Makers of steel doors and cabinets bend the same panels for two shifts a day, and struggle to staff the work. They need a robotic bending cell: a press brake served by a six-axis robot arm. The arm takes a panel, typically 1.0 × 0.6 m in 1.5 mm sheet with 35 mm flanges, holds it in the press, and takes it away. Longer and thicker work must also be possible.

The cell stands indoors on a plain concrete floor. The arm's controller and the safety fence are supplied separately. Users keep their present punches, dies and grippers.

The maker is a machine builder with a plate and machining shop. Any pattern or tool must pay for itself within two years' output.

| Need | Target or limit |
|---|---|
| Output | 40 cells a year |
| Bending force and length | 1,100 kN, 3,200 mm |
| Bend angle | even along the whole length |
| Opening between punch and die | at least 170 mm |
| Approach speed of the punch | at least 140 mm/s |
| Sheet edge located behind the bend | 15 to 450 mm |
| Arm's load, gripper included | 165 kg, centred 300 mm ahead of the tool face |
| Arm's reach, to the wrist | at least 2.4 m |
| Tool face | ISO 9409-1-125-6-M10 |
| Punch tang; die base | European style, 13 × 30 mm; 60 mm wide |
| Press height, through the door | 2.9 m |
| Mass of the cell | 12 t |
| Floor out of level | up to 10 mm |
| Supply | 3 × 400 V, 25 kW |
| Safety | EN 12622, ISO 10218-2 |
| Cost to build | €180,000 |

---

**What the bend and the panel ask**

Two loads size the cell. The press must push 1,100 kN along 3,200 mm, or 344 N/mm. The arm must hold 165 kg, 1.62 kN, with its centre 300 mm beyond the tool face. The panel itself is light, so the arm's rating is there for larger work and heavier grippers.

**A press that long sheets can pass**

A closed frame is stiffer than an open one, but its sides would have to stand outside the 3,200 mm bed. Bed sag grows with the fourth power of the span, and would about double. I choose C-shaped side frames with centres 2,760 mm apart and a 450 mm throat, so the ends of a long sheet run past them.

Each frame takes 553 kN. Behind the throat it is 930 mm deep and 60 mm thick: 10 MPa of pull plus 59 MPa of bending. The hook over the cylinder is the harder place. At its root, 190 mm from the load, 60 mm alone would see about 200 MPa before any corner effect. A 40 mm plate on each side brings that to about 85 MPa, which the corner raises to an estimated 180 MPa. Making the whole frame 140 mm thick would also do it, but adds about 3 t for the pair and breaks the 12 t limit.

Side frames, bed and ram are S355 plate, flame-cut. Only the hooks, guide seats, tool seats, ram shoulders and long working edges are ground.

**Force from a small pump**

Two 160 mm cylinders at 27.5 MPa give 2 × 553 = 1,106 kN. Pumping them down at 140 mm/s would take 338 l/min. Instead the ram falls under its own weight and draws oil through prefill valves, while a 20 cm³ pump on an 11 kW motor does the bending. The price is speed under load: 11 kW at 85% efficiency moves 1,100 kN at only 8.5 mm/s, so the inverter must slow the pump at full force.

Steel pipe joins each rod side to its holding valve, so no hose carries the raised ram. The pump lies flat on the tank between the frame tops. Stood on end, its 780 mm would reach 2,912 mm, too high for the door.

**Keeping the angle even**

At full force the bed sags about 0.5 mm and the ram bows about 0.4 mm. Shimming suits one job only. Nine pairs of C45 wedges lie under the die holder, steepest in the middle and flat at the ends. One self-locking actuator pulls the lower row 40 mm and lifts the middle by up to 2 mm. The 60 mm high holder is left free to bow.

The frames also spring open. Each ram scale therefore stands on a separate C-bracket from the bed, which carries no bending load.

**Locating the sheet**

The stops travel from 10 to 510 mm behind the bend, and their thin tips ride over the die. A servo at each side would need a second motor and drive. The cost aim decides for one servo with two toothed belts to two ball screws. Its 2.4 Nm on a 10 mm lead gives about 1.3 kN. At 2 m/s² the roughly 220 kg gauge takes 440 N of it, and the rest is left for friction and for spinning up the screws.

Two lifting columns give 5 kN against under 2 kN of weight. Each finger sled weighs about 25 kg, and its 110 N moves it at about 4 m/s².

**Where the arm stands**

A track along the bed would reach everything, but adds an axis. From a fixed spot 1,830 mm in front of the bend and 835 mm left of the middle, the wrist can hold the typical panel up to 1.2 m right of the middle. The panel's own half-width covers the rest, so the arm stays fixed.

Bolting it to the floor would pass on the floor's errors. It stands on a welded platform with ten anchored levelling feet, four of them under its base. Two dowels are reamed through base and deck together.

**Holding 165 kg at full stretch**

- **J1** lifts nothing on a level deck. It gives 30 Nm × 151 × 0.8 = 3.6 kNm. The stretched load alone has 1,660 kg m², so this torque accelerates it at less than 2.2 rad/s².
- **J2** must hold about 8.5 kNm by estimate, and its motor gives 30 × 192 × 0.8 = 4.6 kNm. A larger drive is one answer. I use a spring balancer, which pulls with 41.5 kN on a 154 mm lever at 76° forward, or 6.4 kNm. In the worst posture about 4.45 kNm is left for the motor.
- **J3** gives 3.8 kNm. The load takes 1.62 kN × 1.815 m = 2.94 kNm, which leaves 0.86 kNm for the forearm and wrist.
- **J4 and J5** take 1.62 kN × 0.515 m = 834 Nm from the load, against 920 Nm. The hand's own weight must fit in the rest.
- **J6** gives 460 Nm, enough for the full load 284 mm off its axis.

J3's small reserve shapes everything beyond it. Motors in the wrist would use about 0.3 kNm, so they sit at the elbow and drive through three concentric shafts. The forearm is cast in A356 and weighs about 20 kg; in iron it would weigh 53 kg. Aluminium grows about 0.35 mm more than the steel shafts when warm, so the J4 and J5 shafts are each held lengthwise at one end only, and the J6 shaft is held between the ends of J5's.

Base, turret and upper arm are ductile iron. The upper arm's 250 × 186 mm box with 14 mm walls bends under less than 8.5 kNm from load and arm together, or 11 MPa, and the forearm tube less than 21 MPa. Stiffness and casting walls set their sizes, not strength.

**Making forty a year**

Sand patterns suit this volume better than permanent moulds. Whether each pays for itself within two years' 80 cells isn't shown until patterns are priced. Castings get 3 mm of machining stock, cored heavy places and flat seats under screw heads. The two plastic motor covers are laser-sintered, since an injection mould would never pay. Guards and cabinets are laser-cut and folded. Shafts are ground where they run. Gears are turned, hobbed and case-hardened, and their bores ground last. Cylinder barrels are turned and honed; the rods are turned, ground and hard-chromed.

Motors, reducers, bevel gears, bearings, rails, ball screws, valves and controls are bought.

**Cables and stopping**

Fifteen lines rise through the 82 mm bore of the pipe in J1. Those for the elbow and gripper go on through the upper arm. The leads of the gauge's columns and finger sleds hang in a conduit, and those of the sleds continue in energy chains.

One safety controller reads the stop button, pedals, laser guard and door switches. It alone feeds the holding valves, on two channels, and the drives' safe torque off.

**Building and servicing it**

The frame is welded first; then come cylinders, ram, tools, gauge, hydraulics and covers. Turret, J1 reducer and base are joined first and bolted to the platform, and the rest of the arm is built out from there, with the reducers of J1 to J4 going in before their motors. Motor gears slide on by hand over a key, so no press loads the encoders. Fork pockets on base and turret let a truck lift the arm.

**Check against the brief**

- Force and length: met, 1,106 kN for 1,100 and 3,200 mm; the pump's 30 MPa rating leaves room for seal friction. The fitted 16 mm vees suit 2 mm sheet; thicker work needs wider dies.
- Even angle: to be tested. The 2 mm of lift exceeds the 0.9 mm of bending.
- Opening: met, 193 mm with the ram at the top, over the 170 asked.
- Approach: designed for 160 mm/s, to be tested.
- Edge location: met, 10 to 510 mm spans 15 to 450.
- Arm's load: to be tested. J2 has about 3% in hand. Forearm and wrist take an estimated 0.85 kNm of J3's 0.86 kNm reserve, so J3 has almost nothing in hand until the castings are weighed. J4 and J5 have 86 Nm for the hand. If the weights come out higher, the joint concerned needs lighter castings or a larger motor and reducer.
- Reach: met, 2,655 mm to the wrist, where 2,400 is the least.
- Tool face, punch tang and die base: met, with six M10 on a 125 mm circle, 13 × 30 mm and 60 mm.
- Height: met, 2,620 mm under a 2,900 mm door.
- Mass: met by estimate, about 10 of 12 t.
- Floor: met. The press jacks have 17 mm of travel, and the platform can rise 10 mm on its studs.
- Supply: 400 V met; 25 kW is open, as the motors of arm and press are rated at 37 kW together. The cycle's peak has to be worked out; if it is too high, the arm must slow while the pump bends.
- Safety standards: to be tested, after a risk assessment of the whole cell.
- Two-shift life: to be tested, once the fatigue of hook corners and balancer springs is calculated.
- Output: the processes suit 40 a year; shop hours are to be tested.
- Cost: not costed; a priced parts list must be set against the €180,000. The single servo for the gauge's depth, small pump, sand castings and bought drives serve it.

Some weak spots remain. The balancer springs reach about 725 MPa and must be preset before fitting. With a gripper fitted, its cable and air hose limit J4 and J6 to half a turn each way.

design.py (build123d, millimetres) builds the pieces and their assembly, and ends with product, the parts list, where each made piece names the folder of its shop programs. Its other words: bodies: what moves as one, the first standing still; joins: how the copies of a body hold; joints: a tree, each at 0 in the pose drawn; loops: pins that close a linkage; couples: gears, screws, belts and cables; followers: pushed along until they touch; springs: their two ends; cables: drawn only; order: each copy with the way it comes from, and how far; show: about six seconds of the product at work; stands: false if it is held, hung or bolted down; mounted: what a wall, door or bench holds; yearly: how many are made in a year; spec: the ratings, loads, sizes and flows of such a product; drives: what moves each axis; tools: tool points with their payload; tolerances: datums, sizes and fits that matter, by piece. Part 1 of 7:

FILE: design.py
"""Robotic bending cell: a 1,100 kN x 3,200 press brake and a six-axis 165 kg arm on its platform."""

import math
from bisect import bisect
from collections import defaultdict
from contextlib import contextmanager
from dataclasses import dataclass, replace
from functools import cache
from itertools import accumulate

from build123d import *


X, Y, Z = Vector(1, 0, 0), Vector(0, 1, 0), Vector(0, 0, 1)
ADD, CUT = Mode.ADD, Mode.SUBTRACT
HERE = Location()
SIDES = (-1, 1)
STOCK = 3  # machining allowance on castings
SPOT_FACE = 1.5  # taken off a cast skin under a screw's head
SHRINK_FIT = 0.02  # a bearing's seat, or a ball screw's pulley, is this much under size
SHRUNK = {17: 16.97, 30: 29.97, 40: 39.95, 45: 44.95, 130: 129.91}  # shaft, bore: these hubs go on warm, and carry the peak torque without a key
SEAT_FIT = 0.01  # a ground shaft is this much over size: k5
PILOT_PLAY = 0.15  # of a reducer in its milled seat
SLIP_FIT = 0.04  # of a motor's pilot, a floating ring or a sliding hub
LEAD_IN = 0.8  # at the mouth of a seat

S235, S355, DC01, C45 = "mild steel S235", "structural steel S355", "steel DC01", "steel C45"
TOOL_STEEL, GEAR_STEEL = "alloy steel 42CrMo4", "case-hardening steel 16MnCr5"
IRON, CAST_ALU, ALU = "ductile iron", "aluminium A356", "aluminium 6061-T6"
YELLOW, GREY, DARK, BLACK = "#f0b93a paint", "#707070 paint", "#4c4c4e paint", "#242426 paint"
WHITE, BLUE, SLATE = "#f0f0f2 paint", "#2f5596 paint", "#4a4a60 paint"
BRIGHT, BLACKED, SATIN = "steel", "blackened steel", "aluminium"


# ---------------------------------------------------------------- Features


def about(middle, size):
    return middle - size / 2, middle + size / 2


def polar(radius, angle, centre=(0, 0)):
    return centre[0] + radius * math.cos(math.radians(angle)), centre[1] + radius * math.sin(math.radians(angle))


def row(count, pitch, middle=0):
    return [middle + (k - (count - 1) / 2) * pitch for k in range(count)]


def on(axis, level, points):
    """Sketch points as points of the piece."""
    return [tuple(plane_at(axis, level).from_local_coords(p[:2])) for p in points]


def grid(xs, ys, zs):
    xs, ys, zs = ([v] if isinstance(v, (int, float)) else v for v in (xs, ys, zs))
    return [(x, y, z) for x in xs for y in ys for z in zs]


def ring(circle, angles, z=0):
    """Points on a bolt circle: at the angles given, or so many evenly, half a step off the x axis."""
    angles = [(k + 0.5) * 360 / angles for k in range(angles)] if isinstance(angles, int) else angles
    return [(*polar(circle / 2, a), z) for a in angles]


def facing(way, at=(0, 0, 0), across=None):
    """The place at a point whose z axis points that way."""
    return Location(Plane(at, across or (Y if abs(way.X) > 0.9 else X), way))


def plane_at(axis, level):
    """The sketch plane across an axis. Its coordinates are (y, z), (x, z) or (x, y)."""
    return {"x": Plane.YZ.offset(level), "y": Plane.XZ.offset(-level), "z": Plane.XY.offset(level)}[axis]


def outline(points):
    """A face through corners (u, v) or (u, v, radius)."""
    with BuildSketch() as sketch:
        corners = [p[:2] for p in points]
        clockwise = sum(a[0] * b[1] - b[0] * a[1] for a, b in zip(corners, corners[1:] + corners[:1])) < 0
        Polygon(*(corners[::-1] if clockwise else corners), align=None)
        for u, v, radius in (p for p in points if len(p) > 2 and p[2]):
            fillet(sketch.vertices().sort_by_distance((u, v, 0))[0], radius)
    return sketch.face()


def oblong(u, v, radius=0):
    return [(u[0], v[0], radius), (u[1], v[0], radius), (u[1], v[1], radius), (u[0], v[1], radius)]


def octagon(u, v, corner):
    (a, b), (c, d) = u, v
    return [(a + corner, c), (b - corner, c), (b, c + corner), (b, d - corner), (b - corner, d), (a + corner, d), (a, d - corner), (a, c + corner)]


def prism(axis, points, span, mode=ADD):
    """An outline extruded over a span of an axis."""
    face = points if isinstance(points, Face) else outline(points)
    extrude(plane_at(axis, min(span)) * face, abs(span[1] - span[0]), dir={"x": X, "y": Y, "z": Z}[axis], mode=mode)


def block(x, y, z, mode=ADD):
    with Locations(tuple(sum(span) / 2 for span in (x, y, z))):
        Box(*(abs(b - a) for a, b in (x, y, z)), mode=mode)


def disc(axis, d, span, *centres, mode=ADD):
    """Cylinders over a span of an axis, at centres in its sketch plane."""
    plane = plane_at(axis, sum(span) / 2)
    with Locations(*(plane.location * Pos(*c) for c in centres or [(0, 0)])):
        Cylinder(d / 2, abs(span[1] - span[0]), mode=mode)


def spun(profile, at=HERE, mode=ADD):
    """A body of revolution through corners (diameter, z) or (diameter, z, radius)."""
    face = Plane.XZ * outline([(p[0] / 2, *p[1:]) for p in profile])
    add(Solid.revolve(face, 360, Axis.Z).moved(at), mode=mode)


def turned(outside, inside=(), edge=0.5):
    """A turned body. Outside and bore are runs of (diameter, from, to) with z rising, and cones join runs that lie apart; every square outer corner gets a lead-in chamfer."""
    bore = inside or [(0, outside[0][1], outside[-1][-1])]
    corners = [Vector(d / 2, z) for d, *span in outside for z in span] + [Vector(d / 2, z) for d, *span in bore for z in span][::-1]
    profile = []
    for before, corner, after in zip(corners[-1:] + corners, corners, corners[1:] + corners[:1]):
        come, go = corner - before, after - corner
        convex = edge and corner.X and come.normalized().cross(go.normalized()).Z > 0.99 and min(come.length, go.length) > 2.5 * edge
        profile += [corner - come.normalized() * edge, corner + go.normalized() * edge] if convex else [corner]
    spun([(2 * p.X, p.Y) for p in profile])


def tube(axis, u, v, wall, span):
    """A rectangular hollow section with its rolled corners."""
    prism(axis, oblong(u, v, 2 * wall), span)
    prism(axis, oblong((u[0] + wall, u[1] - wall), (v[0] + wall, v[1] - wall), wall), span, CUT)


GROOVE, PROFILE_WALL = (8, 5), 3


def grooved_tube(axis, u, v, span):
    """An extruded hollow section with a groove down the middle of each side."""
    for inset, mode in ((0, ADD), (PROFILE_WALL, CUT)):
        corners, points = [Vector(p[:2]) for p in oblong((u[0] + inset, u[1] - inset), (v[0] + inset, v[1] - inset))], []
        for a, b in zip(corners, corners[1:] + corners[:1]):
            along, middle = (b - a).normalized(), (a + b) / 2
            half, deep = along * (GROOVE[0] / 2 + inset), Z.cross(along) * GROOVE[1]
            points += [a, middle - half, middle - half + deep, middle + half + deep, middle + half]
        prism(axis, [(p.X, p.Y) for p in points], span, mode)


def star(u, v, angle, radius=40):
    return outline([polar(radius * (1 if k % 2 == 0 else 0.42), angle + 36 * k, (u, v)) for k in range(10)])


def slot(u, v, length, width, angle=0):
    with BuildSketch() as sketch:
        with Locations((u, v)):
            SlotOverall(length, width, rotation=angle) if length > width else Circle(width / 2)
    return sketch.face()


@dataclass(frozen=True)
class Seat:
    """What is bored into a casting from one side: steps of (diameter, depth) under a face. A pair in place of a diameter is a flat pad."""

    at: Location
    steps: tuple

    @property
    def mouths(self):
        """Diameter and level of each bore that opens in a machined face."""
        return [(d, -level) for (_, level), (d, _) in zip(self.steps, self.steps[1:])]


def machine(*seats, stock=0):
    """Cuts the seats; with stock, as the foundry cores them."""
    for seat in seats:
        for size, depth in seat.steps:
            if depth or not stock:
                with Locations(seat.at * Pos(0, 0, stock - depth)):
                    height, floor = depth + STOCK + 1, (Align.CENTER, Align.CENTER, Align.MIN)
                    Box(*size, height, align=floor, mode=CUT) if isinstance(size, tuple) else Cylinder(size / 2 - stock, height, align=floor, mode=CUT)
        for d, z in seat.mouths * (not stock):
            spun([(0, z), (d + 2 * LEAD_IN, z), (d, z - LEAD_IN), (0, z - LEAD_IN)], seat.at, CUT)


# ---------------------------------------------------------------- Screws

PITCH = {3: 0.5, 4: 0.7, 5: 0.8, 6: 1, 8: 1.25, 10: 1.5, 12: 1.75, 16: 2, 20: 2.5}
CLEARANCE = {3: 3.4, 4: 4.5, 5: 5.5, 6: 6.6, 8: 9, 10: 11, 12: 13.5, 16: 17.5, 20: 22}
RAIL_CLEARANCE = {**CLEARANCE, 5: 6, 6: 7}  # as profile rails and racks are sold: their holes lie metres apart
HEAD = {3: 5.5, 4: 7, 5: 8.5, 6: 10, 8: 13, 10: 16, 12: 18, 16: 24, 20: 30}
SCREW_STANDARD = {"Cap": "ISO4762", "Button": "ISO7380", "Hex": "ISO4017", "Set": "ISO4026"}
NUT = {4: (7, 3.2), 5: (8, 4.7), 6: (10, 5.2), 8: (13, 6.8), 16: (24, 14.8), 20: (30, 18)}  # across flats, height


@dataclass(frozen=True)
class Screws:
    """A set of like screws, class 12.9 (button heads 10.9), set with locking compound. Each place is the middle of a head's bearing face, with z out of the work; grip is what the head clamps."""

    d: int
    length: int
    grip: float
    places: tuple
    kind: str = "Cap"

    def at(self, *frames):
        return replace(self, places=tuple(frame * place for frame in frames for place in self.places))

    def seen_from(self, frame):
        return self.at(frame.inverse())

    def threads(self, depth=0):
        ends = (self.grip, self.grip + depth if depth else self.length + 2 * PITCH[self.d])
        spans = [[[round(v, 3) for v in (place * Pos(0, 0, -z)).position] for z in ends] for place in self.places]
        return [{"male": False, "d": self.d, "pitch": PITCH[self.d], "from": a, "to": b} for a, b in spans]


def screws(d, length, grip, way, spots, kind="Cap"):
    return Screws(d, length, grip, tuple(facing(way, spot) for spot in spots), kind)


def drill(places, d, top, depth):
    with Locations(*(place * Pos(0, 0, top - depth / 2) for place in places)):
        Cylinder(d / 2, depth, mode=CUT)


def pin_hole(d, depth, at):
    """A blind reamed hole that ends in the drill's point."""
    spun([(0, 1), (d, 1), (d, -depth), (d - 0.3, -depth), (0, -depth - 0.3 * (d - 0.3))], at, CUT)


def clear(*sets, sunk=0, sizes=CLEARANCE):
    """Clearance holes, counterbored if the heads are sunk."""
    for s in sets:
        drill(s.places, sizes[s.d], 0, s.grip)
        if sunk:
            drill(s.places, HEAD[s.d] + 2, sunk, sunk)


def spot_face(s, d):
    drill(s.places, d, SPOT_FACE, SPOT_FACE)


def tap(*sets, through=0):
    """Tapped holes: blind, two pitches past the screw's tip, or through a wall of that thickness."""
    for s in sets:
        drill(s.places, s.d, -s.grip, through or s.length - s.grip + 2 * PITCH[s.d])


GREASE_THREAD, ZERO_MARK = 10, 3.2


def grease_ways(ports, wall):
    """An inlet for a nipple and an outlet for a vented plug, tapped through the wall of a gear room."""
    drill(ports, GREASE_THREAD, 1, wall + 1)


def zero_marks(*places):
    """Witness spots that face each other across a joint at its zero. They fix the motor's turn, and the encoder the rest."""
    drill(places, ZERO_MARK, 5, 8)


def radial(axis, radius, angle, level, centre=(0, 0)):
    """The place on a round about an axis that looks outward."""
    (middle, spot) = map(Vector, on(axis, level, [centre, polar(radius, angle, centre)]))
    return facing((spot - middle).normalized(), spot, {"x": X, "y": Y, "z": Z}[axis])


def make_cap_screw(d, length):
    """ISO 4762."""
    with BuildPart() as screw:
        spun([(0, -length), (d - 1.2, -length), (d, 0.6 - length), (d, 0), (HEAD[d], 0), (HEAD[d], 0.9 * d), (0.88 * HEAD[d], d), (0, d)])
        prism("z", [polar(0.46 * d, 60 * k) for k in range(6)], (0.45 * d, d), CUT)
    return screw.part


def make_button_screw(d, length):
    """ISO 7380."""
    head, high = 1.75 * d + (d == 5) * 0.75, 0.55 * d
    with BuildPart() as screw:
        spun([(0, -length), (d - 1.2, -length), (d, 0.6 - length), (d, 0), (head, 0), (head, 0.15 * high), (0.9 * head, 0.4 * high), (0.42 * head, high), (0, high)])
        prism("z", [polar(0.33 * d, 60 * k) for k in range(6)], (0.4 * high, high), CUT)
    return screw.part


def make_hex_screw(d, length):
    """ISO 4017, threaded up to its head."""
    with BuildPart() as screw:
        spun([(0, -length), (d - 1.2, -length), (d, 0.6 - length), (d, 0), (0, 0)])
        prism("z", [polar(NUT[d][0] / math.sqrt(3), 60 * k) for k in range(6)], (0, 0.625 * d))
    return screw.part


def make_set_screw(d, length):
    """ISO 4026. Its top is z = 0."""
    with BuildPart() as screw:
        spun([(0, -length), (d - 1.2, -length), (d, 0.6 - length), (d, 0), (0, 0)])
        prism("z", [polar(0.29 * d, 60 * k) for k in range(6)], (-0.39 * d, 0), CUT)
    return screw.part


def make_bulkhead(d, bore):
    """A gland or coupling that goes through a plate. Its shoulder is z = 0."""
    with BuildPart() as gland:
        prism("z", [polar(0.58 * (d + 4), 60 * k) for k in range(6)], (0, 6))
        disc("z", d, (-14, 20))
        disc("z", bore, (-14, 20), mode=CUT)
    return gland.part


def make_lock_nut(d):
    with BuildPart() as nut:
        prism("z", [polar(0.58 * (d + 4), 60 * k) for k in range(6)], (-5, 0))
        disc("z", d, (-5, 0), mode=CUT)
    return nut.part


def fine_thread(d, pitch, length, male):
    return [{"male": male, "d": d, "pitch": pitch, "from": [0, 0, 0], "to": [0, 0, -length]}]


def make_weld_nut(d):
    flats, high = NUT[d]
    with BuildPart() as nut:
        disc("z", 3 * d, (0, 1.5))
        prism("z", [polar(flats / math.sqrt(3), 60 * k) for k in range(6)], (1.5, 1.5 + high))
        disc("z", d, (0, 1.5 + high), mode=CUT)
    return nut.part


def make_nut(d):
    """ISO 4032."""
    flats, high = NUT[d]
    with BuildPart() as nut:
        prism("z", [polar(flats / math.sqrt(3), 60 * k) for k in range(6)], (0, high))
        disc("z", d, (0, high), mode=CUT)
    return nut.part


# ---------------------------------------------------------------- Sheet metal
# Cut edges are broken 0.3 before the coat: small pieces in the tumbler, large sheets and plates by hand with a flap disc. They are drawn square


class Panel:
    """A flat of a folded sheet, drawn in the piece to the sharp corners of its outer face. It knows its place in the blank too."""

    def __init__(self, thickness, corners, place, in_blank=HERE, sheet=None):
        if isinstance(place, Vector):  # the first flat is given by the side that its metal lies on
            place = Location(Plane(corners[0], Vector(corners[1]) - Vector(corners[0]), place))
        self.t, self.place, self.in_blank, self.sheet = thickness, place, in_blank, sheet or self
        self.face = outline([tuple(self.local(c))[:2] for c in corners])
        if not sheet:
            self.panels, self.bends = [], []
        self.sheet.panels.append(self)

    def local(self, point):
        return Plane(self.place).to_local_coords(Vector(point))

    def flange(self, start, end, out, inset=0):
        """Folds a flange off the edge from start to end. Out is how far it reaches, or its further corners from end round to start.
        Inset keeps the bend's ends clear of its neighbours."""
        t, start, end = self.t, Vector(start), Vector(end)
        along = (end - start).normalized()
        corners = [start, end, *out] if isinstance(out, list) else [start + along * inset, end - along * inset, end - along * inset + out, start + along * inset + out]
        a, b = self.local(start), self.local(end)
        if not self.face.is_inside((a + b) / 2 - Z.cross(b - a).normalized() * 3 * t):
            a, b = b, a
        edge, length = Location(Plane(a, b - a, Z)), (b - a).length
        tip = max((Plane(edge).to_local_coords(self.local(c)) for c in corners), key=lambda v: math.hypot(v.Y, v.Z))
        angle = math.degrees(math.atan2(tip.Z, tip.Y))
        turn, radius, span = math.radians(abs(angle)), t if t < 3 else 1.5 * t, (inset, length - inset)
        back = (radius + t * (angle > 0)) * math.tan(turn / 2)
        allowance = turn * (radius + (0.38 if radius <= t else 0.43) * t)
        self.cut(outline(oblong((-2 * t, length + 2 * t), (-back, 0.01))).moved(edge))
        hinge = edge * Pos(0, -back, radius + t if angle > 0 else -radius)
        folded = hinge * Rot(angle, 0, 0) * hinge.inverse() * edge * Pos(0, -2 * back, 0)
        if isinstance(out, list):  # its edges leave the bend square
            lead = Plane(self.place * folded).y_dir * (back + 1)
            corners = [start, end, end + lead, *out, start + lead]
        child = Panel(t, corners, self.place * folded, self.in_blank * edge * Pos(0, allowance - 2 * back, 0), self.sheet)
        child.cut(outline(oblong((-5000, 5000), (-1, back))))
        section, axis = (Plane.XZ.offset(back) * outline(oblong(span, (0, t)))).moved(self.place * edge), Plane(self.place * hinge)
        self.sheet.bends.append({
            "solid": Solid.revolve(section, abs(angle), Axis(axis.origin, axis.x_dir * math.copysign(1, angle))),
            "zone": outline(oblong(span, (-back, allowance - back))).moved(self.in_blank * edge),
            "line": [(self.in_blank * edge * Pos(u, allowance / 2 - back)).position for u in span],
            "angle": angle, "radius": radius})
        return child

    def stars(self, spots, up=Z):
        upright = self.local(up) - self.local((0, 0, 0))
        self.cut(*(star(*tuple(self.local(spot))[:2], math.degrees(math.atan2(upright.Y, upright.X))) for spot in spots))

    def window(self, corners, radius=0):
        self.cut(outline([(*tuple(self.local(c))[:2], radius) for c in corners]))

    def cut(self, *faces):
        self.face = max(self.face.cut(*faces).faces(), key=lambda f: f.area)

    def pierce(self, places, d):
        """Round holes at places of the piece, each in the panel that lies there."""
        for place in places:
            for panel in self.sheet.panels:
                local = Plane(panel.place.inverse() * place)
                u, v, w = local.origin
                if abs(local.z_dir.Z) > 0.99 and abs(w) < 3 * self.t + 1 and panel.face.is_inside((u, v, 0)):
                    panel.cut(slot(u, v, d, d))

    def clear(self, *sets):
        for s in sets:
            self.pierce(s.places, CLEARANCE[s.d])

    def fold(self):
        with BuildPart() as piece:
            add([Solid.extrude(p.face, Z * self.t).moved(p.place) for p in self.panels] + [b["solid"] for b in self.bends])
        piece.part.sheet = self
        return piece.part


# ---------------------------------------------------------------- Sculpted bodies


def section(x, y0, y1, z0, z1, n, mid, slope):
    """The outline across X: y0 to y1 wide at height mid, z0 to z1 high, as full as n. Both halves lean in from mid by the draft."""
    y, half, edges = (y0 + y1) / 2, (y1 - y0) / 2, []
    for high, power in zip((z1 - mid, z0 - mid), n):
        lean = min(slope * abs(high), 0.6 * half)
        turns = [k * math.pi / 400 for k in range(401)]
        rise = [abs(math.sin(t)) ** (2 / power) if 0 < k < 400 else 0 for k, t in enumerate(turns)]
        fine = [Vector(x, y + (half - lean * r) * math.copysign(abs(math.cos(t)) ** (2 / power), math.cos(t)), mid + high * r) for t, r in zip(turns, rise)]
        run = [0, *accumulate((b - a).length for a, b in zip(fine, fine[1:]))]
        spots = [(bisect(run, s := run[-1] * k / 16) - 1, s) for k in range(1, 16)]
        points = [fine[0], *(fine[i] + (fine[i + 1] - fine[i]) * ((s - run[i]) / (run[i + 1] - run[i])) for i, s in spots), fine[-1]]
        ways = [Vector(0, -lean, way * high).normalized() * (run[-1] / 16) for way in (1, -1)]
        edges.append(Edge.make_spline(points, ways, parameters=list(range(17)), scale=False))
    return Wire(edges)


def barrel(end, depth):
    """Rows that close an end as a barrel about z."""
    x, y0, y1, z0, z1, n, mid = end
    y, rows = (y0 + y1) / 2, []
    for f in (0.12, 0.2, 0.3, 0.4, 0.5, 0.6, 0.7, 0.8, 0.87, 0.93, 0.97, 0.99, 1):
        fz = 1 - (1 - f) ** 4 * 0.6
        rows.append((x + depth * (1 - math.sqrt(1 - f * f)), y + (y0 - y) * f, y + (y1 - y) * f, mid + (z0 - mid) * fz, mid + (z1 - mid) * fz, n, mid))
    return rows


def even(rows):
    """Rows at even steps, on curves through the given ones that never overshoot them."""
    flat = [(*r[:5], *r[5], r[6]) for r in rows]
    steps = [math.hypot(b[0] - a[0], max(abs(v - u) for u, v in zip(a[1:5], b[1:5]))) for a, b in zip(flat, flat[1:])]
    rates = [[(v - u) / h for u, v in zip(a, b)] for a, b, h in zip(flat, flat[1:], steps)]
    slopes = [rates[0], *([2 * p * q / (p + q) if p * q > 0 else 0 for p, q in zip(a, b)] for a, b in zip(rates, rates[1:])), rates[-1]]
    out, count = [], min(max(round(sum(steps) / 40), 10), 40)
    for i in range(count):
        s, k = i * sum(steps) / (count - 1), 0
        while k < len(steps) - 1 and s > steps[k]:
            s, k = s - steps[k], k + 1
        t, h = s / steps[k], steps[k]
        r = [(1 + 2 * t) * (1 - t) ** 2 * a + t * (1 - t) ** 2 * h * p + t * t * (3 - 2 * t) * b + t * t * (t - 1) * h * q for a, b, p, q in zip(flat[k], flat[k + 1], slopes[k], slopes[k + 1])]
        out.append((*r[:5], (r[5], r[6]), r[7]))
    return out


@cache
def sculpted(rows, wall=0, barrels=None, draft=1.5):
    """A smooth upright solid through rows (z, x0, x1, y0, y1, fullness, widest y); with a wall, the room inside it.
    Barrels are the radii that close its two ends about y."""
    if wall:
        slope = lambda k, i: (rows[min(k + 1, len(rows) - 1)][i] - rows[max(k - 1, 0)][i]) / (rows[min(k + 1, len(rows) - 1)][0] - rows[max(k - 1, 0)][0])
        rows = [(r[0], *(r[i] + wall * math.hypot(1, slope(k, i)) * (1 if i % 2 else -1) for i in range(1, 5)), *r[5:]) for k, r in enumerate(rows)]
    first, *between, last = rows
    first, last = (first[0] + wall, *first[1:]), (last[0] - wall, *last[1:])
    rows = even([*barrel(first, barrels[0] - wall), *between, *barrel(last, wall - barrels[1])[::-1]] if barrels else [first, *between, last])
    near = [(rows[max(k - 1, 0)], rows[min(k + 1, len(rows) - 1)]) for k in range(len(rows))]
    steep = [min(math.hypot(1, max(abs(b[1] - a[1]), abs(b[2] - a[2])) / (b[0] - a[0])), 4) for a, b in near]
    return Solid.make_loft([Plane.ZX * section(*r, math.tan(math.radians(draft)) * s) for r, s in zip(rows, steep)])


# ---------------------------------------------------------------- The parts list

PIECES = {}


def name_of(function):
    return " ".join(w.upper() if len(w) < 3 and w[0] in "jxrz" else w for w in function.__name__.split("_")[1:])


def listed(function, entry):
    name = name_of(function)
    PIECES[name[0].upper() + name[1:]] = entry
    return function


def made(material, finish, **more):
    return lambda function: listed(function, {"folder": function.__name__[5:], "material": material, "finish": finish, **more})


def bought(name, kg, finish, material="steel", **more):
    return lambda function: listed(function, purchase(name, kg, finish, material, **more))


def purchase(name, kg, finish, material="steel", **more):
    return {"bought": name, "grams": round(1000 * kg), "finish": finish, "material": material, **more}


# ---------------------------------------------------------------- Bought units of several sizes


@dataclass(frozen=True)
class Motor:
    """A flanged AC servo with brake and absolute encoder. The flange's face is z = 0 and the shaft points to +z."""

    name: str
    kg: float
    square: int
    pilot: float
    circle: int
    bolt: int
    length: int
    shaft: int
    reach: int
    key: tuple  # DIN 6885: width, and height above the shaft

    @property
    def screws(self):
        flange = 1.5 * self.bolt
        return screws(self.bolt, 5 * round(3.1 * self.bolt / 5), flange, -Z, ring(self.circle, 4, -flange))

    @property
    def sockets(self):
        """Where the power and brake lead, and the encoder lead, plug in."""
        return [(side * 0.35 * self.square, 0, 14 - self.length) for side in SIDES]

    def rotor_profile(self, gap):
        drum, brake, tail = 0.45 * self.square, 0.6 * self.square, 14 - self.length
        z = [tail - gap, -0.72 * self.length - gap, -0.69 * self.length + gap, -0.6 * self.length - gap, -0.16 * self.length + gap, self.reach]
        return [(d + 2 * gap, a, b) for d, a, b in zip((self.shaft / 2, brake, self.shaft, drum, self.shaft), z, z[1:])]


def make_motor_stator(m):
    side, back = about(0, m.square), -0.8 * m.length
    with BuildPart() as stator:
        prism("z", octagon(side, side, 0.07 * m.square), (-m.screws.grip, 0))
        prism("z", octagon(side, side, 0.31 * m.square), (back, -m.screws.grip))
        spun([(0, 0), (m.pilot - SLIP_FIT, 0), (m.pilot - SLIP_FIT, 3), (m.pilot - 2, 4), (0, 4)])
        disc("z", 0.48 * m.square, (-m.length, back))  # encoder cap
        disc("z", 0.18 * m.square, (m.sockets[0][2], back), *(s[:2] for s in m.sockets))
        for d, *span in m.rotor_profile(0.04):
            disc("z", d, span, mode=CUT)
        clear(m.screws)
    return stator.part


def make_motor_rotor(m):
    """Encoder stub, brake disc, magnet drum, and the shaft with its key."""
    with BuildPart() as rotor:
        turned(m.rotor_profile(0))
        block((0, m.shaft / 2 + m.key[1]), about(0, m.key[0]), (0.3 * m.reach, m.reach - 2))
    return rotor.part


KEY_PLAY = 0.3  # over a key


def keyway(m, span):
    block((0, m.shaft / 2 + m.key[1] + KEY_PLAY), about(0, m.key[0] + 0.02), span, CUT)


@dataclass(frozen=True)
class Hub:
    """A keyed hub that slides onto a motor's shaft by hand, so that no press loads the bearings and the encoder. A set screw bears on the key."""

    motor: Motor
    d: float
    level: float  # of the set screw
    screw: tuple  # thread, length

    @property
    def bore(self):
        return self.motor.shaft + SLIP_FIT

    @property
    def key_top(self):
        return self.motor.shaft / 2 + self.motor.key[1]

    @property
    def set_screw(self):
        return screws(*self.screw, 0, X, [(self.key_top + self.screw[1], 0, self.level)], "Set")

    @property
    def hole(self):
        return screws(*self.screw, 0, X, [(self.d / 2, 0, self.level)])

    def threads(self):
        return self.hole.threads(self.d / 2 - self.key_top - KEY_PLAY)

    def cut(self, span):
        keyway(self.motor, span)
        tap(self.hole, through=self.d / 2 - self.key_top)


@dataclass(frozen=True)
class Reducer:
    """A cycloidal reducer with its own main bearings and seals. It is mounted on z = 0 and its output looks to +z."""

    name: str
    ratio: int
    kg: float
    spigot: tuple  # diameter, length
    flange: tuple  # diameter, thickness
    case_bolts: tuple  # circle, count, thread, length, grip
    out: tuple  # diameter, height of its face
    out_bolts: tuple  # circle, count or angles, thread, length, grip
    hub: tuple  # the input: diameter, from, to
    bore: float
    motor: Motor = None  # its keyed shaft slides straight into the input, so that it can be changed
    behind: bool = False  # the flange lies behind the mounting face
    spline: tuple = None  # module and teeth of a sliding spline in the input
    ports: tuple = ()  # grease inlet and outlet in its own case

    @property
    def case_screws(self):
        circle, count, d, length, grip = self.case_bolts
        way = -1 if self.behind else 1
        return screws(d, length, grip, Z * way, ring(circle, count, way * grip))

    @property
    def out_screws(self):
        circle, count, d, length, grip = self.out_bolts
        return screws(d, length, grip, Z, ring(circle, count, self.out[1] + grip))

    @property
    def span(self):
        return (-self.flange[1], self.spigot[1]) if self.behind else (-self.spigot[1], self.flange[1])

    def race(self, d, gap, mode=ADD):
        disc("z", d + 10 + 2 * gap, about(sum(self.span) / 2, 12 + 2 * gap), mode=mode)


def make_reducer_case(r):
    first, second = (r.flange[0], r.spigot[0]) if r.behind else (r.spigot[0], r.flange[0])
    with BuildPart() as case:
        turned([(first - PILOT_PLAY, r.span[0], 0), (second - PILOT_PLAY, 0, r.span[1])], [(r.out[0] + 0.1, *r.span)], 1)
        r.race(r.out[0] - 4, 0.05, CUT)
        clear(r.case_screws, sunk=r.flange[1] - r.case_screws.grip)
        if r.ports:
            grease_ways(r.ports, (r.flange[0] - r.out[0]) / 2)
    return case.part


def make_reducer_output(r):
    with BuildPart() as output:
        turned([(r.out[0] - PILOT_PLAY, r.span[0] + 2, r.out[1])], edge=1)
        r.race(r.out[0] - 4, 0)
        disc("z", r.hub[0] + 0.1, (r.span[0], r.hub[2] + 2 if r.motor else r.out[1]), mode=CUT)
        r.race(r.hub[0], 0.05, CUT)
        tap(r.out_screws)
    return output.part


def make_reducer_input(r):
    with BuildPart() as hub:
        disc("z", r.hub[0], r.hub[1:])
        r.race(r.hub[0], 0)
        socket = (r.hub[1], r.hub[1] + 58) if r.motor else r.hub[1:]
        disc("z", r.bore + SLIP_FIT if r.motor else r.bore - 0.03, socket, mode=CUT)
        if r.spline:
            spur_teeth(*r.spline, socket, backlash=-0.04, tip=1.25, root=1, mode=CUT)
        if r.motor:
            keyway(r.motor, socket)
    return hub.part


BEARINGS = {"6009": (45, 75, 16, 0.24), "6806": (30, 42, 7, 0.026), "6303": (17, 47, 14, 0.11)}  # bore, outside, width, kg
BEARING_SEAT = {size: outside - SHRINK_FIT for size, (_, outside, *_) in BEARINGS.items()}  # N7


def make_bearing_ring(size, outer):
    bore, outside, width, _ = BEARINGS[size]
    split = (bore + outside) / 2
    with BuildPart() as piece:
        turned([(outside if outer else split, 0, width)], [(split + 0.06 if outer else bore, 0, width)], 0.3)
        disc("z", split + 2 + 0.06 * outer, about(width / 2, width / 3 + 0.06 * outer), mode=CUT if outer else ADD)
        disc("z", bore, (0, width), mode=CUT)
    return piece.part


def half_tooth(module, count, radius, backlash):
    """Half the angle that an involute tooth of 20 degrees takes up at a radius."""
    pitch, pressure = module * count / 2, math.radians(20)
    involute = lambda a: math.tan(a) - a
    return math.degrees((math.pi * module / 2 - backlash) / (2 * pitch) + involute(pressure) - involute(math.acos(min(pitch * math.cos(pressure) / radius, 1))))


def spur_teeth(module, count, span, backlash=0.12, tip=1, root=1.25, mode=ADD):
    """Teeth over a span of z, with a tooth on +x."""
    pitch, half = module * count / 2, lambda r: half_tooth(module, count, r, backlash)
    radii, edges = (pitch - root * module, pitch, pitch + tip * module), []
    for k in range(count):
        rising, falling = ([polar(r, 360 * k / count + side * half(r)) for r in radii] for side in SIDES)
        following = polar(radii[0], 360 * (k + 1) / count - half(radii[0]))
        edges += [Edge.make_three_point_arc(*rising), Edge.make_line(rising[2], falling[2]), Edge.make_three_point_arc(*falling[::-1]), Edge.make_line(falling[0], following)]
    prism("z", Face(Wire(edges)), span, mode)


def make_gear(module, count, width, bore, hub=None, keyed=None):
    """A spur gear, shrunk on its shaft or keyed to a motor. Large wheels are lightened by six holes."""
    length, seat = width + (hub[1] if hub else 0), keyed.bore if keyed else SHRUNK[bore]
    with BuildPart() as gear:
        spur_teeth(module, count, (0, width))
        if hub:
            disc("z", hub[0], (width, length))
        spun([(0, 0), (bore + 1, 0), (seat, 0.5), (seat, length - 0.5), (bore + 1, length), (0, length)], mode=CUT)
        if keyed:
            keyed.cut((0, length))
        if count >= 100:
            disc("z", 36, (0, width), *(p[:2] for p in ring((module * count + bore) / 2 + 5, 6)), mode=CUT)
    return gear.part


@bought("grease nipple DIN 71412 A, M10 x 1.5", 0.006, "zinc steel", threads=fine_thread(GREASE_THREAD, 1.5, 6, True))
def make_grease_nipple():
    with BuildPart() as nipple:
        spun([(2, -6), (GREASE_THREAD, -6), (GREASE_THREAD, 0), (5, 4), (4.5, 7), (6.5, 9), (4, 12), (2, 12)])
        prism("z", [polar(6.4, 60 * k) for k in range(6)], (0, 4))
        disc("z", 2, (0, 4), mode=CUT)
    return nipple.part


@bought("screw plug M10 x 1.5 with relief valve", 0.006, "zinc steel", threads=fine_thread(GREASE_THREAD, 1.5, 6, True))
def make_grease_plug():
    with BuildPart() as stopper:
        turned([(GREASE_THREAD, -6, 0), (14, 0, 3)])
        prism("z", [polar(2.9, 60 * k) for k in range(6)], (-2, 3), CUT)
    return stopper.part


BUFFER_STUD = 6


@bought("polyurethane stop buffer 20 x 10 with M6 stud", 0.01, "black rubber", "TPU", threads=fine_thread(BUFFER_STUD, 1, 10, True))
def make_buffer():
    with BuildPart() as pad:
        spun([(0, -10), (BUFFER_STUD, -10), (BUFFER_STUD, 0), (20, 0), (20, 10, 3), (0, 10)])
    return pad.part


HARNESS_EYE = 60  # height of the eye over the clamp's foot
HARNESS_SCREWS = screws(8, 20, 6, Z, grid((-45, 45), 0, 6))


@bought("harness clamp with rubber liner, bore 48", 0.25, BLACK, "aluminium")
def make_harness_clamp():
    with BuildPart() as clamp:
        block(about(0, 110), about(0, 24), (0, 6))
        block(about(0, 24), about(0, 24), (6, HARNESS_EYE))
        disc("y", 62, about(0, 24), (0, HARNESS_EYE))
        disc("y", 48, about(0, 24), (0, HARNESS_EYE), mode=CUT)
        clear(HARNESS_SCREWS)
    return clamp.part


# ================================================================ The arm

J2_X, J2_Z = 312, 670
UPPER_ARM, ELBOW_RISE, FOREARM, FLANGE = 1075, 225, 1280, 215
DECK_Z, BASE_PAD = 185, 10
ARM = Pos(-835, -1830, DECK_Z + BASE_PAD)  # the foot of J1, in the cell
SHOULDER = Pos(J2_X, 0, J2_Z)  # these three are in the arm's frame
ELBOW = SHOULDER * Pos(0, 0, UPPER_ARM)
WRIST = ELBOW * Pos(FOREARM, 0, ELBOW_RISE)

SERVO = "AC servo motor with 24 V brake and absolute encoder"
MAIN_MOTOR = Motor(f"{SERVO}, 400 V 5.5 kW, 30 Nm stall, 4000 rpm", 27, 174, 114.3, 200, 12, 260, 35, 70, (10, 3))
ELBOW_MOTOR = replace(MAIN_MOTOR, name=f"{SERVO}, 400 V 4.5 kW, 22 Nm stall, 4000 rpm", kg=21, length=215)
WRIST_MOTOR = Motor(f"{SERVO}, 400 V 2.7 kW, 10 Nm stall, 5000 rpm, long shaft", 10, 130, 110, 145, 8, 195, 24, 72, (8, 3))
FLANGE_MOTOR = Motor(f"{SERVO}, 400 V 1.8 kW, 6 Nm stall, 4000 rpm", 5, 90, 80, 100, 6, 150, 19, 30, (6, 2.5))

CYCLO = "cycloidal reducer with main bearings and seals"
J1_REDUCER = Reducer(f"hollow {CYCLO}, 45:1, 4000 Nm", 45, 80, (350, 25), (420, 90), (386, 16, 12, 60, 40), (300, 100), (240, 12, 16, 55, 30), (130, -75, 96), 100)
J2_REDUCER = Reducer(f"{CYCLO}, 192:1, 4900 Nm", 192, 62, (290, 60), (356, 40), (324, 16, 12, 45, 26), (220, 50), (170, 12, 16, 55, 30), (56, -100, 15), 35, MAIN_MOTOR)
J3_REDUCER = Reducer(f"{CYCLO}, 216:1, 3900 Nm", 216, 44, (250, 60), (316, 40), (284, 16, 12, 45, 26), (220, 50), (170, 12, 16, 55, 30), (56, -100, 15), 35, ELBOW_MOTOR)
J4_REDUCER = Reducer(f"hollow {CYCLO}, 59:1, 950 Nm", 59, 13, (164, 28), (224, 35), (196, 12, 8, 40, 25), (150, 45), (130, (18, 50, 80, 110, -18, -50, -80, -110), 10, 40, 25), (60, -26, 38), 40,
                     spline=(1, 42), ports=(radial("z", 112, 0, 17), radial("z", 112, 180, 17)))
J5_REDUCER = Reducer(f"hollow {CYCLO}, 29:1, 950 Nm", 29, 9, (156, 34), (196, 16), (177, 8, 8, 20, 7), (136, 40), (110, (40, 90, 140, -40, -90, -140), 10, 120, 106), (40, -34, 54), 23.04, behind=True)
J6_REDUCER = Reducer(f"{CYCLO}, 29:1, 480 Nm", 29, 6, (130, 28), (180, 24), (156, 12, 8, 30, 14), (116, 30), (100, 12, 8, 20, 8), (34, -26, 20), 17)

# ---------------------------------------------------------------- Base

BASE_HALF, BASE_FOOT, BASE_TOP, BASE_D = 360, 35, 250, 470
BASE_DECK = (125, 160)  # the wall that the J1 reducer stands on
BOX_BACK, BOX_HALF, BOX_TOP = -480, 190, 180
CARRIER_Y, TURRET_Z = 365, 255
J1_AT = facing(-Z, (0, 0, TURRET_Z))
ANCHORS = screws(20, 65, BASE_FOOT + BASE_PAD, Z, grid((-305, 305), (-245, 245), BASE_FOOT) + grid((-245, 245), (-305, 305), BASE_FOOT))
CARRIER_SCREWS = screws(16, 45, 20, Y, grid((-100, 100), CARRIER_Y + 20, (55, 120)))
BOTH_SIDES = (HERE, Rot(0, 0, 180))
PIPE_SCREWS = screws(6, 16, 6, -Z, ring(116, 4, BASE_DECK[0] - 6))
PLUG_PLATE_SCREWS = screws(6, 16, 4, -X, grid(BOX_BACK - 4, (-175, 0, 175), (15, 165)))
BASE_TOOLING = grid(338, (-120, 120), BASE_FOOT) + grid(-345, (-208, 208), BASE_FOOT)  # M8, for the fixture and the earth strap
BASE_DOWELS, BASE_DOWEL = [Pos(side * 275, side * 275, BASE_FOOT) for side in SIDES], 16  # reamed through two pads and the deck together, once the arm is bolted down
DOWEL_HOLE = BASE_DOWEL - 0.01
J1_STOP_HOLES = [radial("z", 236, angle, 215) for angle in (-12, 12)]  # M12, for a block that limits J1 where a cell needs it
J1_ZERO = -45
ANCHOR_PAD = 36  # cast proud under each anchor screw's head, and faced flush
ANCHOR_SEATS = tuple(Seat(place, ((ANCHOR_PAD + 4, 0),)) for place in ANCHORS.places)
BASE_SEATS = (
    Seat(facing(Z, (0, 0, BASE_DECK[1])), ((330, 0), (J1_REDUCER.out[0], 5), (96, 44))),
    Seat(facing(-Z, (0, 0, BASE_DECK[0])), ((280, 0),)),
    *(Seat(facing(-Z, spot), (((126, 126), 0),)) for spot in grid((-275, 275), (-275, 275), -BASE_PAD)))


@cache
def base_casting():
    cone = [(0, BASE_FOOT), (640, BASE_FOOT), (BASE_D + 6, 150, 20), (BASE_D, BASE_TOP, 4), (0, BASE_TOP)]
    with BuildPart() as cores:  # of the cable box and the two fork pads; they follow the cone into the corners, and leave an even wall there
        prism("x", oblong((-160, 160), (30, 150), 12), (BOX_BACK, -150))
        prism("z", oblong((-125, 125), (-332, 332), 12), (BASE_FOOT, 136))
        spun(cone, mode=CUT)
        block((-260, 0), (-160, 160), (0, BASE_FOOT), CUT)
        prism("x", oblong((-160, 160), (30, 150), 12), (BOX_BACK, -260))
        for side in SIDES:
            prism("z", oblong((-125, 125), sorted((side * 262, side * 332)), 12), (-1, 136))
    with BuildPart() as base:
        prism("z", octagon(about(0, 2 * BASE_HALF), about(0, 2 * BASE_HALF), 40), (0, BASE_FOOT))
        spun(cone)
        with PolarLocations(0, 24, 7.5):
            add(Solid.extrude(plane_at("y", -7) * outline([(230, BASE_FOOT), (338, BASE_FOOT), (246, 156), (230, 156)]), Y * 14))  # ribs
        prism("x", oblong(about(0, 2 * BOX_HALF), (0, BOX_TOP), 10), (BOX_BACK, -150))
        for side in SIDES:
            block((-150, 150), (side * 150, side * CARRIER_Y), (0, 152))
        for x, y, z in grid((-275, 275), (-275, 275), -BASE_PAD - STOCK):
            prism("z", oblong(about(x, 120), about(y, 120), 15), (z, 0))
        disc("z", ANCHOR_PAD, (BASE_FOOT, BASE_FOOT + STOCK), *(tuple(place.position)[:2] for place in ANCHORS.places))
        spun([(0, -1), (590, -1), (590, BASE_FOOT), (460, BASE_DECK[0] - STOCK, 15), (0, BASE_DECK[0] - STOCK)], mode=CUT)
        spun([(0, BASE_DECK[1] + STOCK), (326, BASE_DECK[1] + STOCK), (330, 156), (438, 156, 6), (440, BASE_TOP), (0, BASE_TOP)], mode=CUT)
        add(cores.part, mode=CUT)
        prism("x", oblong((-90, 90), (30, 110), 12), (-262, -150), CUT)  # the cables' way into the middle
    return base.part


@made(IRON, DARK)
def make_base():
    with BuildPart() as base:
        add(base_casting())
        machine(*BASE_SEATS, *ANCHOR_SEATS)
        clear(ANCHORS, J1_REDUCER.out_screws.at(J1_AT))
        tap(CARRIER_SCREWS.at(*BOTH_SIDES), through=33)
        tap(PIPE_SCREWS, PLUG_PLATE_SCREWS)
        drill([Pos(*spot) for spot in BASE_TOOLING], 8, 0, BASE_FOOT)
        drill(BASE_DOWELS, DOWEL_HOLE, 0, BASE_FOOT + BASE_PAD)
        drill(J1_STOP_HOLES, 12, 1, 20)
        zero_marks(radial("z", BASE_D / 2, J1_ZERO, BASE_TOP - 12))
    return base.part


@bought("ISO2338 16x60", 0.095, BRIGHT)
def make_base_dowel():
    with BuildPart() as dowel:
        turned([(BASE_DOWEL, 0, 60)], edge=1.5)
    return dowel.part


@made(S235, DARK)
def make_base_fork_carrier():
    with BuildPart() as carrier:
        prism("y", [(-365, 15), (365, 15), (365, 135), (215, 135, 10), (195, 160), (-195, 160), (-215, 135, 10), (-365, 135)], (CARRIER_Y, CARRIER_Y + 20))
        clear(CARRIER_SCREWS)
    return carrier.part


POCKET = (120, 200, 90, 8)  # length, width, height, wall


def make_fork_pocket():
    length, width, height, wall = POCKET
    with BuildPart() as pocket:
        tube("x", (0, width), about(0, height), wall, about(0, length))
    return pocket.part


PIECES["Base fork pocket"] = {"folder": "fork_pocket", "material": S235, "finish": DARK}
PIECES["Turret fork pocket"] = {"folder": "fork_pocket", "material": S235, "finish": YELLOW}
BASE_PLUGS = ((-90, 90), (0, 90))  # power and brakes, encoders
PLUG_SCREWS = screws(4, 10, 4, Z, grid((-22, 22), (-32, 32), 4))
BATTERY_AT = facing(-X, (BOX_BACK - 4, 95, 90))
AIR_INLET, AIR_THREAD = (-138, 50), 14
BASE_EARTH = screws(6, 16, 5, -X, [(BOX_BACK - 4, 80, 42)], "Button")


@made(S235, DARK)
def make_plug_plate():
    with BuildPart() as plate:
        prism("x", oblong(about(0, 2 * BOX_HALF), (0, BOX_TOP), 10), (BOX_BACK - 4, BOX_BACK))
        disc("x", 34, (BOX_BACK - 4, BOX_BACK), *BASE_PLUGS, (95, 90), mode=CUT)
        disc("x", AIR_THREAD + 0.5, (BOX_BACK - 4, BOX_BACK), AIR_INLET, mode=CUT)
        clear(PLUG_PLATE_SCREWS, BASE_EARTH)
        tap(PLUG_SCREWS.at(BATTERY_AT, *(facing(-X, (BOX_BACK - 4, *p)) for p in BASE_PLUGS)), through=4)
    return plate.part


@bought("bulkhead push-in coupling for 8 hose, M14 x 1", 0.03, "chrome", "brass", threads=fine_thread(AIR_THREAD, 1, 14, True))
def make_air_coupling():
    return make_bulkhead(AIR_THREAD, 8)


@bought("lock nut M14 x 1", 0.005, "chrome", "brass", threads=fine_thread(AIR_THREAD, 1, 5, False))
def make_coupling_nut():
    return make_lock_nut(AIR_THREAD)


@bought("ring cable lug M6 for the earth wire, 10 mm2", 0.004, "zinc steel", "copper")
def make_earth_lug():
    with BuildPart() as lug:
        disc("z", 12, (0, 1))
        block((0, 12), (-3, 3), (0, 1))
        block((9, 22), (-3, 3), (0, 6))
        disc("z", 6.4, (0, 1), mode=CUT)
    return lug.part


@bought("keyed heavy-duty panel socket with locking lever, 46 poles, 500 V 35 A", 0.3, "#9a9da0 paint", "aluminium")
def make_panel_socket():
    with BuildPart() as socket:
        prism("z", oblong((-28, 28), (-38, 38), 5), (0, 4))
        prism("z", oblong((-17, 17), (-36, 36), 4), (4, 28))
        prism("z", oblong((-14, 14), (-33, 33), 2), (12, 28), CUT)
        block((10, 14), (-3, 3), (12, 28))  # key
        clear(PLUG_SCREWS)
    return socket.part


@bought("encoder battery box with four C cells, 6 V", 0.4, "black plastic", "ABS")
def make_battery_box():
    with BuildPart() as box:
        prism("z", oblong((-40, 40), (-40, 40), 6), (0, 4))
        prism("z", octagon((-40, 40), (-27, 27), 6), (4, 72))
        clear(PLUG_SCREWS)
    return box.part


@made(S235, "zinc steel")
def make_cable_pipe():  # its flange is bedded in liquid gasket
    with BuildPart() as pipe:
        turned([(134, -6, 0), (95.9, 0, 25), (90, 25, 236)], [(82, -6, 236)], 1)
        clear(PIPE_SCREWS.seen_from(Pos(0, 0, BASE_DECK[0])))
    return pipe.part


# ---------------------------------------------------------------- Turret

TURRET_D, TURRET_TOP, TURRET_FLAT = 530, 355, 270
J1_MODULE, J1_PINION, J1_WHEEL = 2.5, 34, 114
J1_CENTRES, J1_GEAR_Z, GEAR_ROOM = J1_MODULE * (J1_PINION + J1_WHEEL) / 2, (300, 330), 336
J1_HUB = Hub(MAIN_MOTOR, 56, 40, (8, 8))
J1_MOTOR_AT = facing(-Z, (0, -J1_CENTRES, 372), Y)
J2_FACE, MOTOR_GAP = 20, 115  # the reducer's face, and the motor's face behind it
J2_AT = SHOULDER * facing(Y, (0, J2_FACE, 0))
J2_MOTOR_AT = J2_AT * Pos(0, 0, -MOTOR_GAP)
J2_RING = J2_REDUCER.flange[0]
CRANK, BALANCER_TILT, BALANCER_Y, TRUNNION_REACH = 155, 4, 255, 443
CAN_D, EAR, PIN_D, BUSH_D = 280, 40, 40, 44
PIN_FIT, BUSH_FIT = 0.03, 0.04  # over size
TRUNNION = polar(TRUNNION_REACH, 180 + BALANCER_TILT, (J2_X, J2_Z))
CRANK_PIN = polar(CRANK, 180 + BALANCER_TILT)
EARS = [about(BALANCER_Y + side * (CAN_D + EAR + 2) / 2, EAR) for side in SIDES]
PEDESTAL = ((290, 60, 290, -215, 62, (6, 5), -40), (355, 92, 345, -200, 52, (6, 5), -40), (440, 120, 405, -142, 30, (6, 5), -40), (520, 146, 440, -96, 14, (6, 6), -40), (600, 160, 456, -88, 10, (6, 6), -40))
TURRET_BRACKET_SCREWS = screws(12, 40, 20, Y, grid((-45, 45), TURRET_FLAT + 20, (274, 340)))
LIMITER = 11  # a sleeve takes each screw's load off the plastic covers
J1_COVER_SCREWS = screws(6, 16, 4, Z, grid(-120, (-175, -125), TURRET_TOP + 4))
J2_COVER_SCREWS = screws(6, 16, 4, -Y, grid((J2_X - 134, J2_X + 134), J2_FACE - MOTOR_GAP - 4, (J2_Z - 35, J2_Z + 35)))
TURRET_TOOLING = {"z": grid(-232, (-85, 85), TURRET_TOP) + [(-165, -185, TURRET_TOP), (110, 221, TURRET_TOP), (221, 110, TURRET_TOP)], "y": [(-20, 15, 560), (-20, 15, 690), (90, 15, 560), (90, 15, 720)]}  # for the fixture
TURRET_CLAMP = facing(Z, (30, 165, TURRET_TOP))
J1_PORTS = (facing(Z, (-170, -40, TURRET_TOP)), radial("z", TURRET_D / 2 - 0.8, 150, 305))
J2_PORTS = tuple(radial("y", J2_RING / 2 - 7, angle, -65, (J2_X, J2_Z)) for angle in (80, -10))
EAR_PORTS = [facing(Z, (TRUNNION[0], sum(span) / 2, TRUNNION[1] + 48)) for span in EARS]
J2_RANGE, ARM_LUG, LUG_GAP, LUG_TIP = (-60, 76), 50, 19, 228  # the lugs meet on their buffers a degree past each end
TURRET_LUGS, TURRET_LUG_Y = [ARM_LUG - end - math.copysign(LUG_GAP, end) for end in J2_RANGE], (-45, 14)
OUTRIGGER_X, OUTRIGGER_Z = (-185, -66), (395, 440)
TURRET_SEATS = (
    Seat(J1_AT, ((436, 0), (J1_REDUCER.spigot[0], 27))),
    Seat(facing(-Z, (0, 0, GEAR_ROOM)), ((110, 11),)),
    Seat(J1_MOTOR_AT * Rot(180, 0, 0), (((182, 182), 0), (MAIN_MOTOR.pilot, 8))),
    Seat(J2_AT, ((J2_RING + 2, 0), (J2_REDUCER.spigot[0], 62))),
    Seat(J2_MOTOR_AT * Rot(180, 0, 0), ((310, 0), (MAIN_MOTOR.pilot, 30))))


def lug_flank(angle, side, root, centre=(0, 0)):
    return [polar(r, angle + side * half, centre) for r, half in ((root, 9), (LUG_TIP, 6))]


def stop_lug(angle, centre, span, root):
    prism("y", [(*corner, 5) for side in SIDES for corner in lug_flank(angle, side, root, centre)[::-side]], span)

@cache
def turret_casting():
    back, front = J2_FACE - MOTOR_GAP - STOCK, J2_FACE + STOCK
    with BuildPart() as turret:
        spun([(0, TURRET_Z - STOCK), (432, TURRET_Z - STOCK), (436, TURRET_Z + 1), (TURRET_D, TURRET_Z + 1, 6), (TURRET_D - 4, TURRET_TOP, 12), (0, TURRET_TOP)])
        block((-85, 85), about(0, 2 * TURRET_FLAT), (TURRET_Z + 1, TURRET_TOP))
        prism("z", oblong((-88, 88), (-TURRET_FLAT, 88 - J1_CENTRES), 12), (TURRET_TOP, J1_MOTOR_AT.position.Z + STOCK))
        add(sculpted(PEDESTAL))
        spun([(0, back), (300, back), (306, back + 8), (J2_RING - 14, back + 8, 5), (J2_RING - 14, back + 40), (J2_RING, back + 46), (J2_RING, front), (0, front)], SHOULDER * facing(Y))
        prism("y", [(-98, TURRET_TOP), (-98, 712), (-84, 728), (200, 790), (200, 420), (120, TURRET_TOP), (68, TURRET_TOP), (68, 510, 50), (-66, 510, 50), (-66, TURRET_TOP)], (-25, 15))  # spine
        prism("x", [(0, TURRET_TOP), (EARS[0][1], TURRET_TOP), (EARS[0][1], 690, 10), (0, 705)], (-95, -66))
        for span in EARS:
            prism("y", [(-185, 395), (-66, 395), (-66, TRUNNION[1] + 48, 30), (-178, TRUNNION[1] + 48, 45)], span)
        prism("x", [(EARS[0][0], TURRET_TOP), (185, TURRET_TOP), (250, OUTRIGGER_Z[0]), *((EARS[1][1], z) for z in OUTRIGGER_Z), (EARS[0][0], OUTRIGGER_Z[1])], OUTRIGGER_X)  # outrigger: the outer ear twists it with 4.6 kN m
        for angle in TURRET_LUGS:
            stop_lug(angle, (J2_X, J2_Z), TURRET_LUG_Y, 168)
        add((sculpted(PEDESTAL, 18) & Solid.make_box(500, 400, 200, Plane((0, -300, 362)))) - Solid.make_cylinder(J2_RING / 2 - 3, 400).moved(SHOULDER * facing(Y, (0, -300, 0))), mode=CUT)
        prism("y", oblong((170, 320), (378, 450), 25), (-20, 80), CUT)  # core window
        prism("x", [(-110, 372, 6), (-40, 372, 6), (-40, 436, 30), (-110, 436, 30)], (300, 420), CUT)  # and the one in front
        disc("z", 300, (TURRET_Z - STOCK, GEAR_ROOM), mode=CUT)
        for angle in range(0, 360, 60):  # cells between ribs
            prism("z", [polar(135, angle + 5), polar(228, angle + 3), polar(234, angle + 30), polar(228, angle + 57), polar(135, angle + 55)], (TURRET_Z + 36, GEAR_ROOM), CUT)
        disc("z", 24, (GEAR_ROOM - 5, GEAR_ROOM), *(tuple(place.position)[:2] for place in HARNESS_SCREWS.at(TURRET_CLAMP).places))  # bosses keep the clamp's holes out of the grease
        prism("x", [(116, 368, 8), (180, 368, 8), (218, 394, 6), (218, 412, 6), (116, 412, 8)], (-186, -65), CUT)  # cored through the outrigger's root
        disc("z", 94, (GEAR_ROOM, TURRET_TOP + 5), mode=CUT)
        disc("z", 100, (J1_GEAR_Z[0] - 4, TURRET_TOP + 20), (0, -J1_CENTRES), mode=CUT)
        spun([(0, back + 28), (262, back + 28, 10), (270, front), (0, front)], SHOULDER * facing(Y), CUT)
    return turret.part


@made(IRON, YELLOW)
def make_turret():
    with BuildPart() as turret:
        add(turret_casting())
        machine(*TURRET_SEATS)
        disc("y", BUSH_D - SHRINK_FIT, (EARS[0][0], EARS[1][1]), TRUNNION, mode=CUT)
        tap(J1_REDUCER.case_screws.at(J1_AT), J2_REDUCER.case_screws.at(J2_AT), MAIN_MOTOR.screws.at(J1_MOTOR_AT))
        tap(MAIN_MOTOR.screws.at(J2_MOTOR_AT), through=25)
        tap(TURRET_BRACKET_SCREWS.at(*BOTH_SIDES), J1_COVER_SCREWS, J2_COVER_SCREWS)
        drill([Pos(*spot) for spot in TURRET_TOOLING["z"]], 8.5, 0, TURRET_TOP - TURRET_Z)
        drill([facing(Y, spot) for spot in TURRET_TOOLING["y"]], 8, 0, 40)
        drill(HARNESS_SCREWS.at(TURRET_CLAMP).places, 8, -6, 16)
        grease_ways(J1_PORTS, 34)
        grease_ways(J2_PORTS, 46)
        grease_ways(EAR_PORTS, 30)
        zero_marks(radial("z", TURRET_D / 2, J1_ZERO, TURRET_Z + 14), radial("y", J2_RING / 2, 90, J2_FACE - 8, (J2_X, J2_Z)))
    return turret.part


@made(S235, YELLOW)
def make_turret_fork_carrier():
    """The tab below takes the dog of the optional travel limit on the base; for the full turn, J1 is limited by the controller."""
    with BuildPart() as carrier:
        prism("y", [(-205, 284), (-90, 284, 10), (-70, 257), (-24, 257, 5), (-24, 200), (24, 200), (24, 257, 5), (70, 257), (90, 284, 10), (205, 284), (205, 392),
                    (95, 392), (90, 368, 5), (-90, 368, 5), (-95, 392), (-205, 392)], (TURRET_FLAT, TURRET_FLAT + 20))
        clear(TURRET_BRACKET_SCREWS)
    return carrier.part


@made(GEAR_STEEL, BRIGHT)
def make_j1_pinion():
    return make_gear(J1_MODULE, J1_PINION, 30, MAIN_MOTOR.shaft, (J1_HUB.d, 20), J1_HUB)


@made(GEAR_STEEL, BRIGHT)
def make_j1_centre_gear():
    return make_gear(J1_MODULE, J1_WHEEL, 30, J1_REDUCER.hub[0])


@bought("rotary shaft seal 90 x 110 x 11, NBR", 0.05, "black rubber", "rubber NBR")
def make_pipe_seal():
    with BuildPart() as seal:
        spun([(110.3, 0), (110.3, 11), (92, 11), (89.2, 4), (94, 3), (94, 8), (106, 8), (106, 0)])  # the lip bears on the cable pipe
    return seal.part


@made("PA12", YELLOW)
def make_j1_motor_cover():
    x, y, top, wall = (-98, 98), (-J1_CENTRES - 112, -J1_CENTRES + 92), 695, 3
    with BuildPart() as cover:
        prism("z", oblong(x, y, 6), (440, top))
        prism("z", oblong((-160, x[0] + 10), (-262, -110), 6), (450, top))  # room for the plugs
        chamfer(cover.edges().group_by(Axis.Z)[-1], 4)
        prism("z", oblong((x[0] + wall, x[1] - wall), (y[0] + wall, y[1] - wall), 4), (440, top - 4), CUT)
        prism("z", oblong((-160 + wall, x[0] + 10), (-262 + wall, -110 - wall), 4), (440, top - 4), CUT)
        prism("y", [(-132, TURRET_TOP), (-94, TURRET_TOP), (-94, 470), (-100, 470), (-100, TURRET_TOP + 4), (-132, TURRET_TOP + 4)], (-190, -108))  # leg
        block((-100, -94), (-262, -108), (440, 480))
        for z in row(4, 14, 655):
            block((-70, 70), (y[1] - 10, y[1]), about(z, 6), CUT)  # vents
        drill(J1_COVER_SCREWS.places, LIMITER, 0, J1_COVER_SCREWS.grip)
    return cover.part


@made("PA12", YELLOW)
def make_j2_motor_cover():
    root, wall, length = J2_FACE - MOTOR_GAP, 3, 282
    with BuildPart() as cover:
        prism("y", octagon(about(0, 240), about(0, 196), 26), (root - length, root))
        chamfer(cover.edges().group_by(Axis.Y)[0], 2)
        prism("y", oblong(about(0, 288), about(0, 96), 8), (root - 4, root))
        prism("y", octagon(about(0, 240 - 2 * wall), about(0, 196 - 2 * wall), 24), (root - length + wall, root), CUT)
        prism("x", oblong((root - 80, root - 20), (-25, 25), 12), (-121, -110), CUT)  # cable window
        for y in row(8, 16, root - 180):  # vents below and behind
            block((-70, 70), about(y, 6), (-98, -90), CUT)
            block((-120, -110), about(y, 6), (0, 64), CUT)
        drill(J2_COVER_SCREWS.seen_from(SHOULDER).places, LIMITER, 0, J2_COVER_SCREWS.grip)
    return cover.part


@bought("knurled compression limiter 6.6 x 11 x 4", 0.002, "brass", "brass")
def make_limiter():
    with BuildPart() as sleeve:
        turned([(LIMITER + 0.08, -4, 0)], [(CLEARANCE[6], -4, 0)], 0)
    return sleeve.part


# ---------------------------------------------------------------- Balancer: z runs from the trunnion toward the crank pin

BALANCER = facing(Vector(polar(1, BALANCER_TILT)[0], 0, polar(1, BALANCER_TILT)[1]), (TRUNNION[0], BALANCER_Y, TRUNNION[1]), Y)
CAN, CAN_WALL, ROD_D, EYE_Z, PISTON = (-420, -35), 10, PIN_D, TRUNNION_REACH - CRANK, (-417, -392)
PISTON_BOSS = (-397, -372)  # under the screw's sunk head
CAN_CAP_SCREWS = screws(5, 25, 14, -Z, ring(CAN_D - CAN_WALL, 6, CAN[0] - 14))
PISTON_SCREW = screws(20, 55, PISTON_BOSS[1] - PISTON_BOSS[0], -Z, [(0, 0, PISTON_BOSS[0])])
BALANCER_SPRINGS = {  # wire, outside, active coils
    "Outer balancer spring": (27, 254, 4.6), "Middle balancer spring": (21, 194, 6), "Inner balancer spring": (16, 146, 8)}
SPRING_FREE, SPRING_FITTED = 420, CAN[1] - PISTON[1]  # 200 N/mm together: 12.6 kN upright; 41.5 kN, 6.4 kN m and 725 MPa at full reach
PIN_LENGTH, PIN_HEAD, PIN_HOLE = 95, 8, 53.2  # a screw draws each pin down on the cone at the end of its hole
PIN_SCREW = screws(12, 130, PIN_LENGTH + PIN_HEAD, Z, [(0, 0, PIN_HEAD)])
PIN_PLAY = 0.3
TRUNNION_PINS = [facing(X * side, (side * (CAN_D / 2 + 1 + EAR + PIN_PLAY), 0, 0)) for side in SIDES]
CRANK_PIN_AT = facing(Y, (CRANK_PIN[0], BALANCER_Y + EAR / 2 + PIN_PLAY, CRANK_PIN[1]))  # in the upper arm's frame
EYE_PORT = facing(Y, (0, 36, 0))
CAN_RIBS = [Rot(0, 0, angle) for angle in (0, 25, 50)]


def pin_seat(pin):
    pin_hole(PIN_D - SHRINK_FIT, PIN_HOLE, pin * Pos(0, 0, -EAR - 1 - PIN_PLAY))
    tap(PIN_SCREW.at(pin))
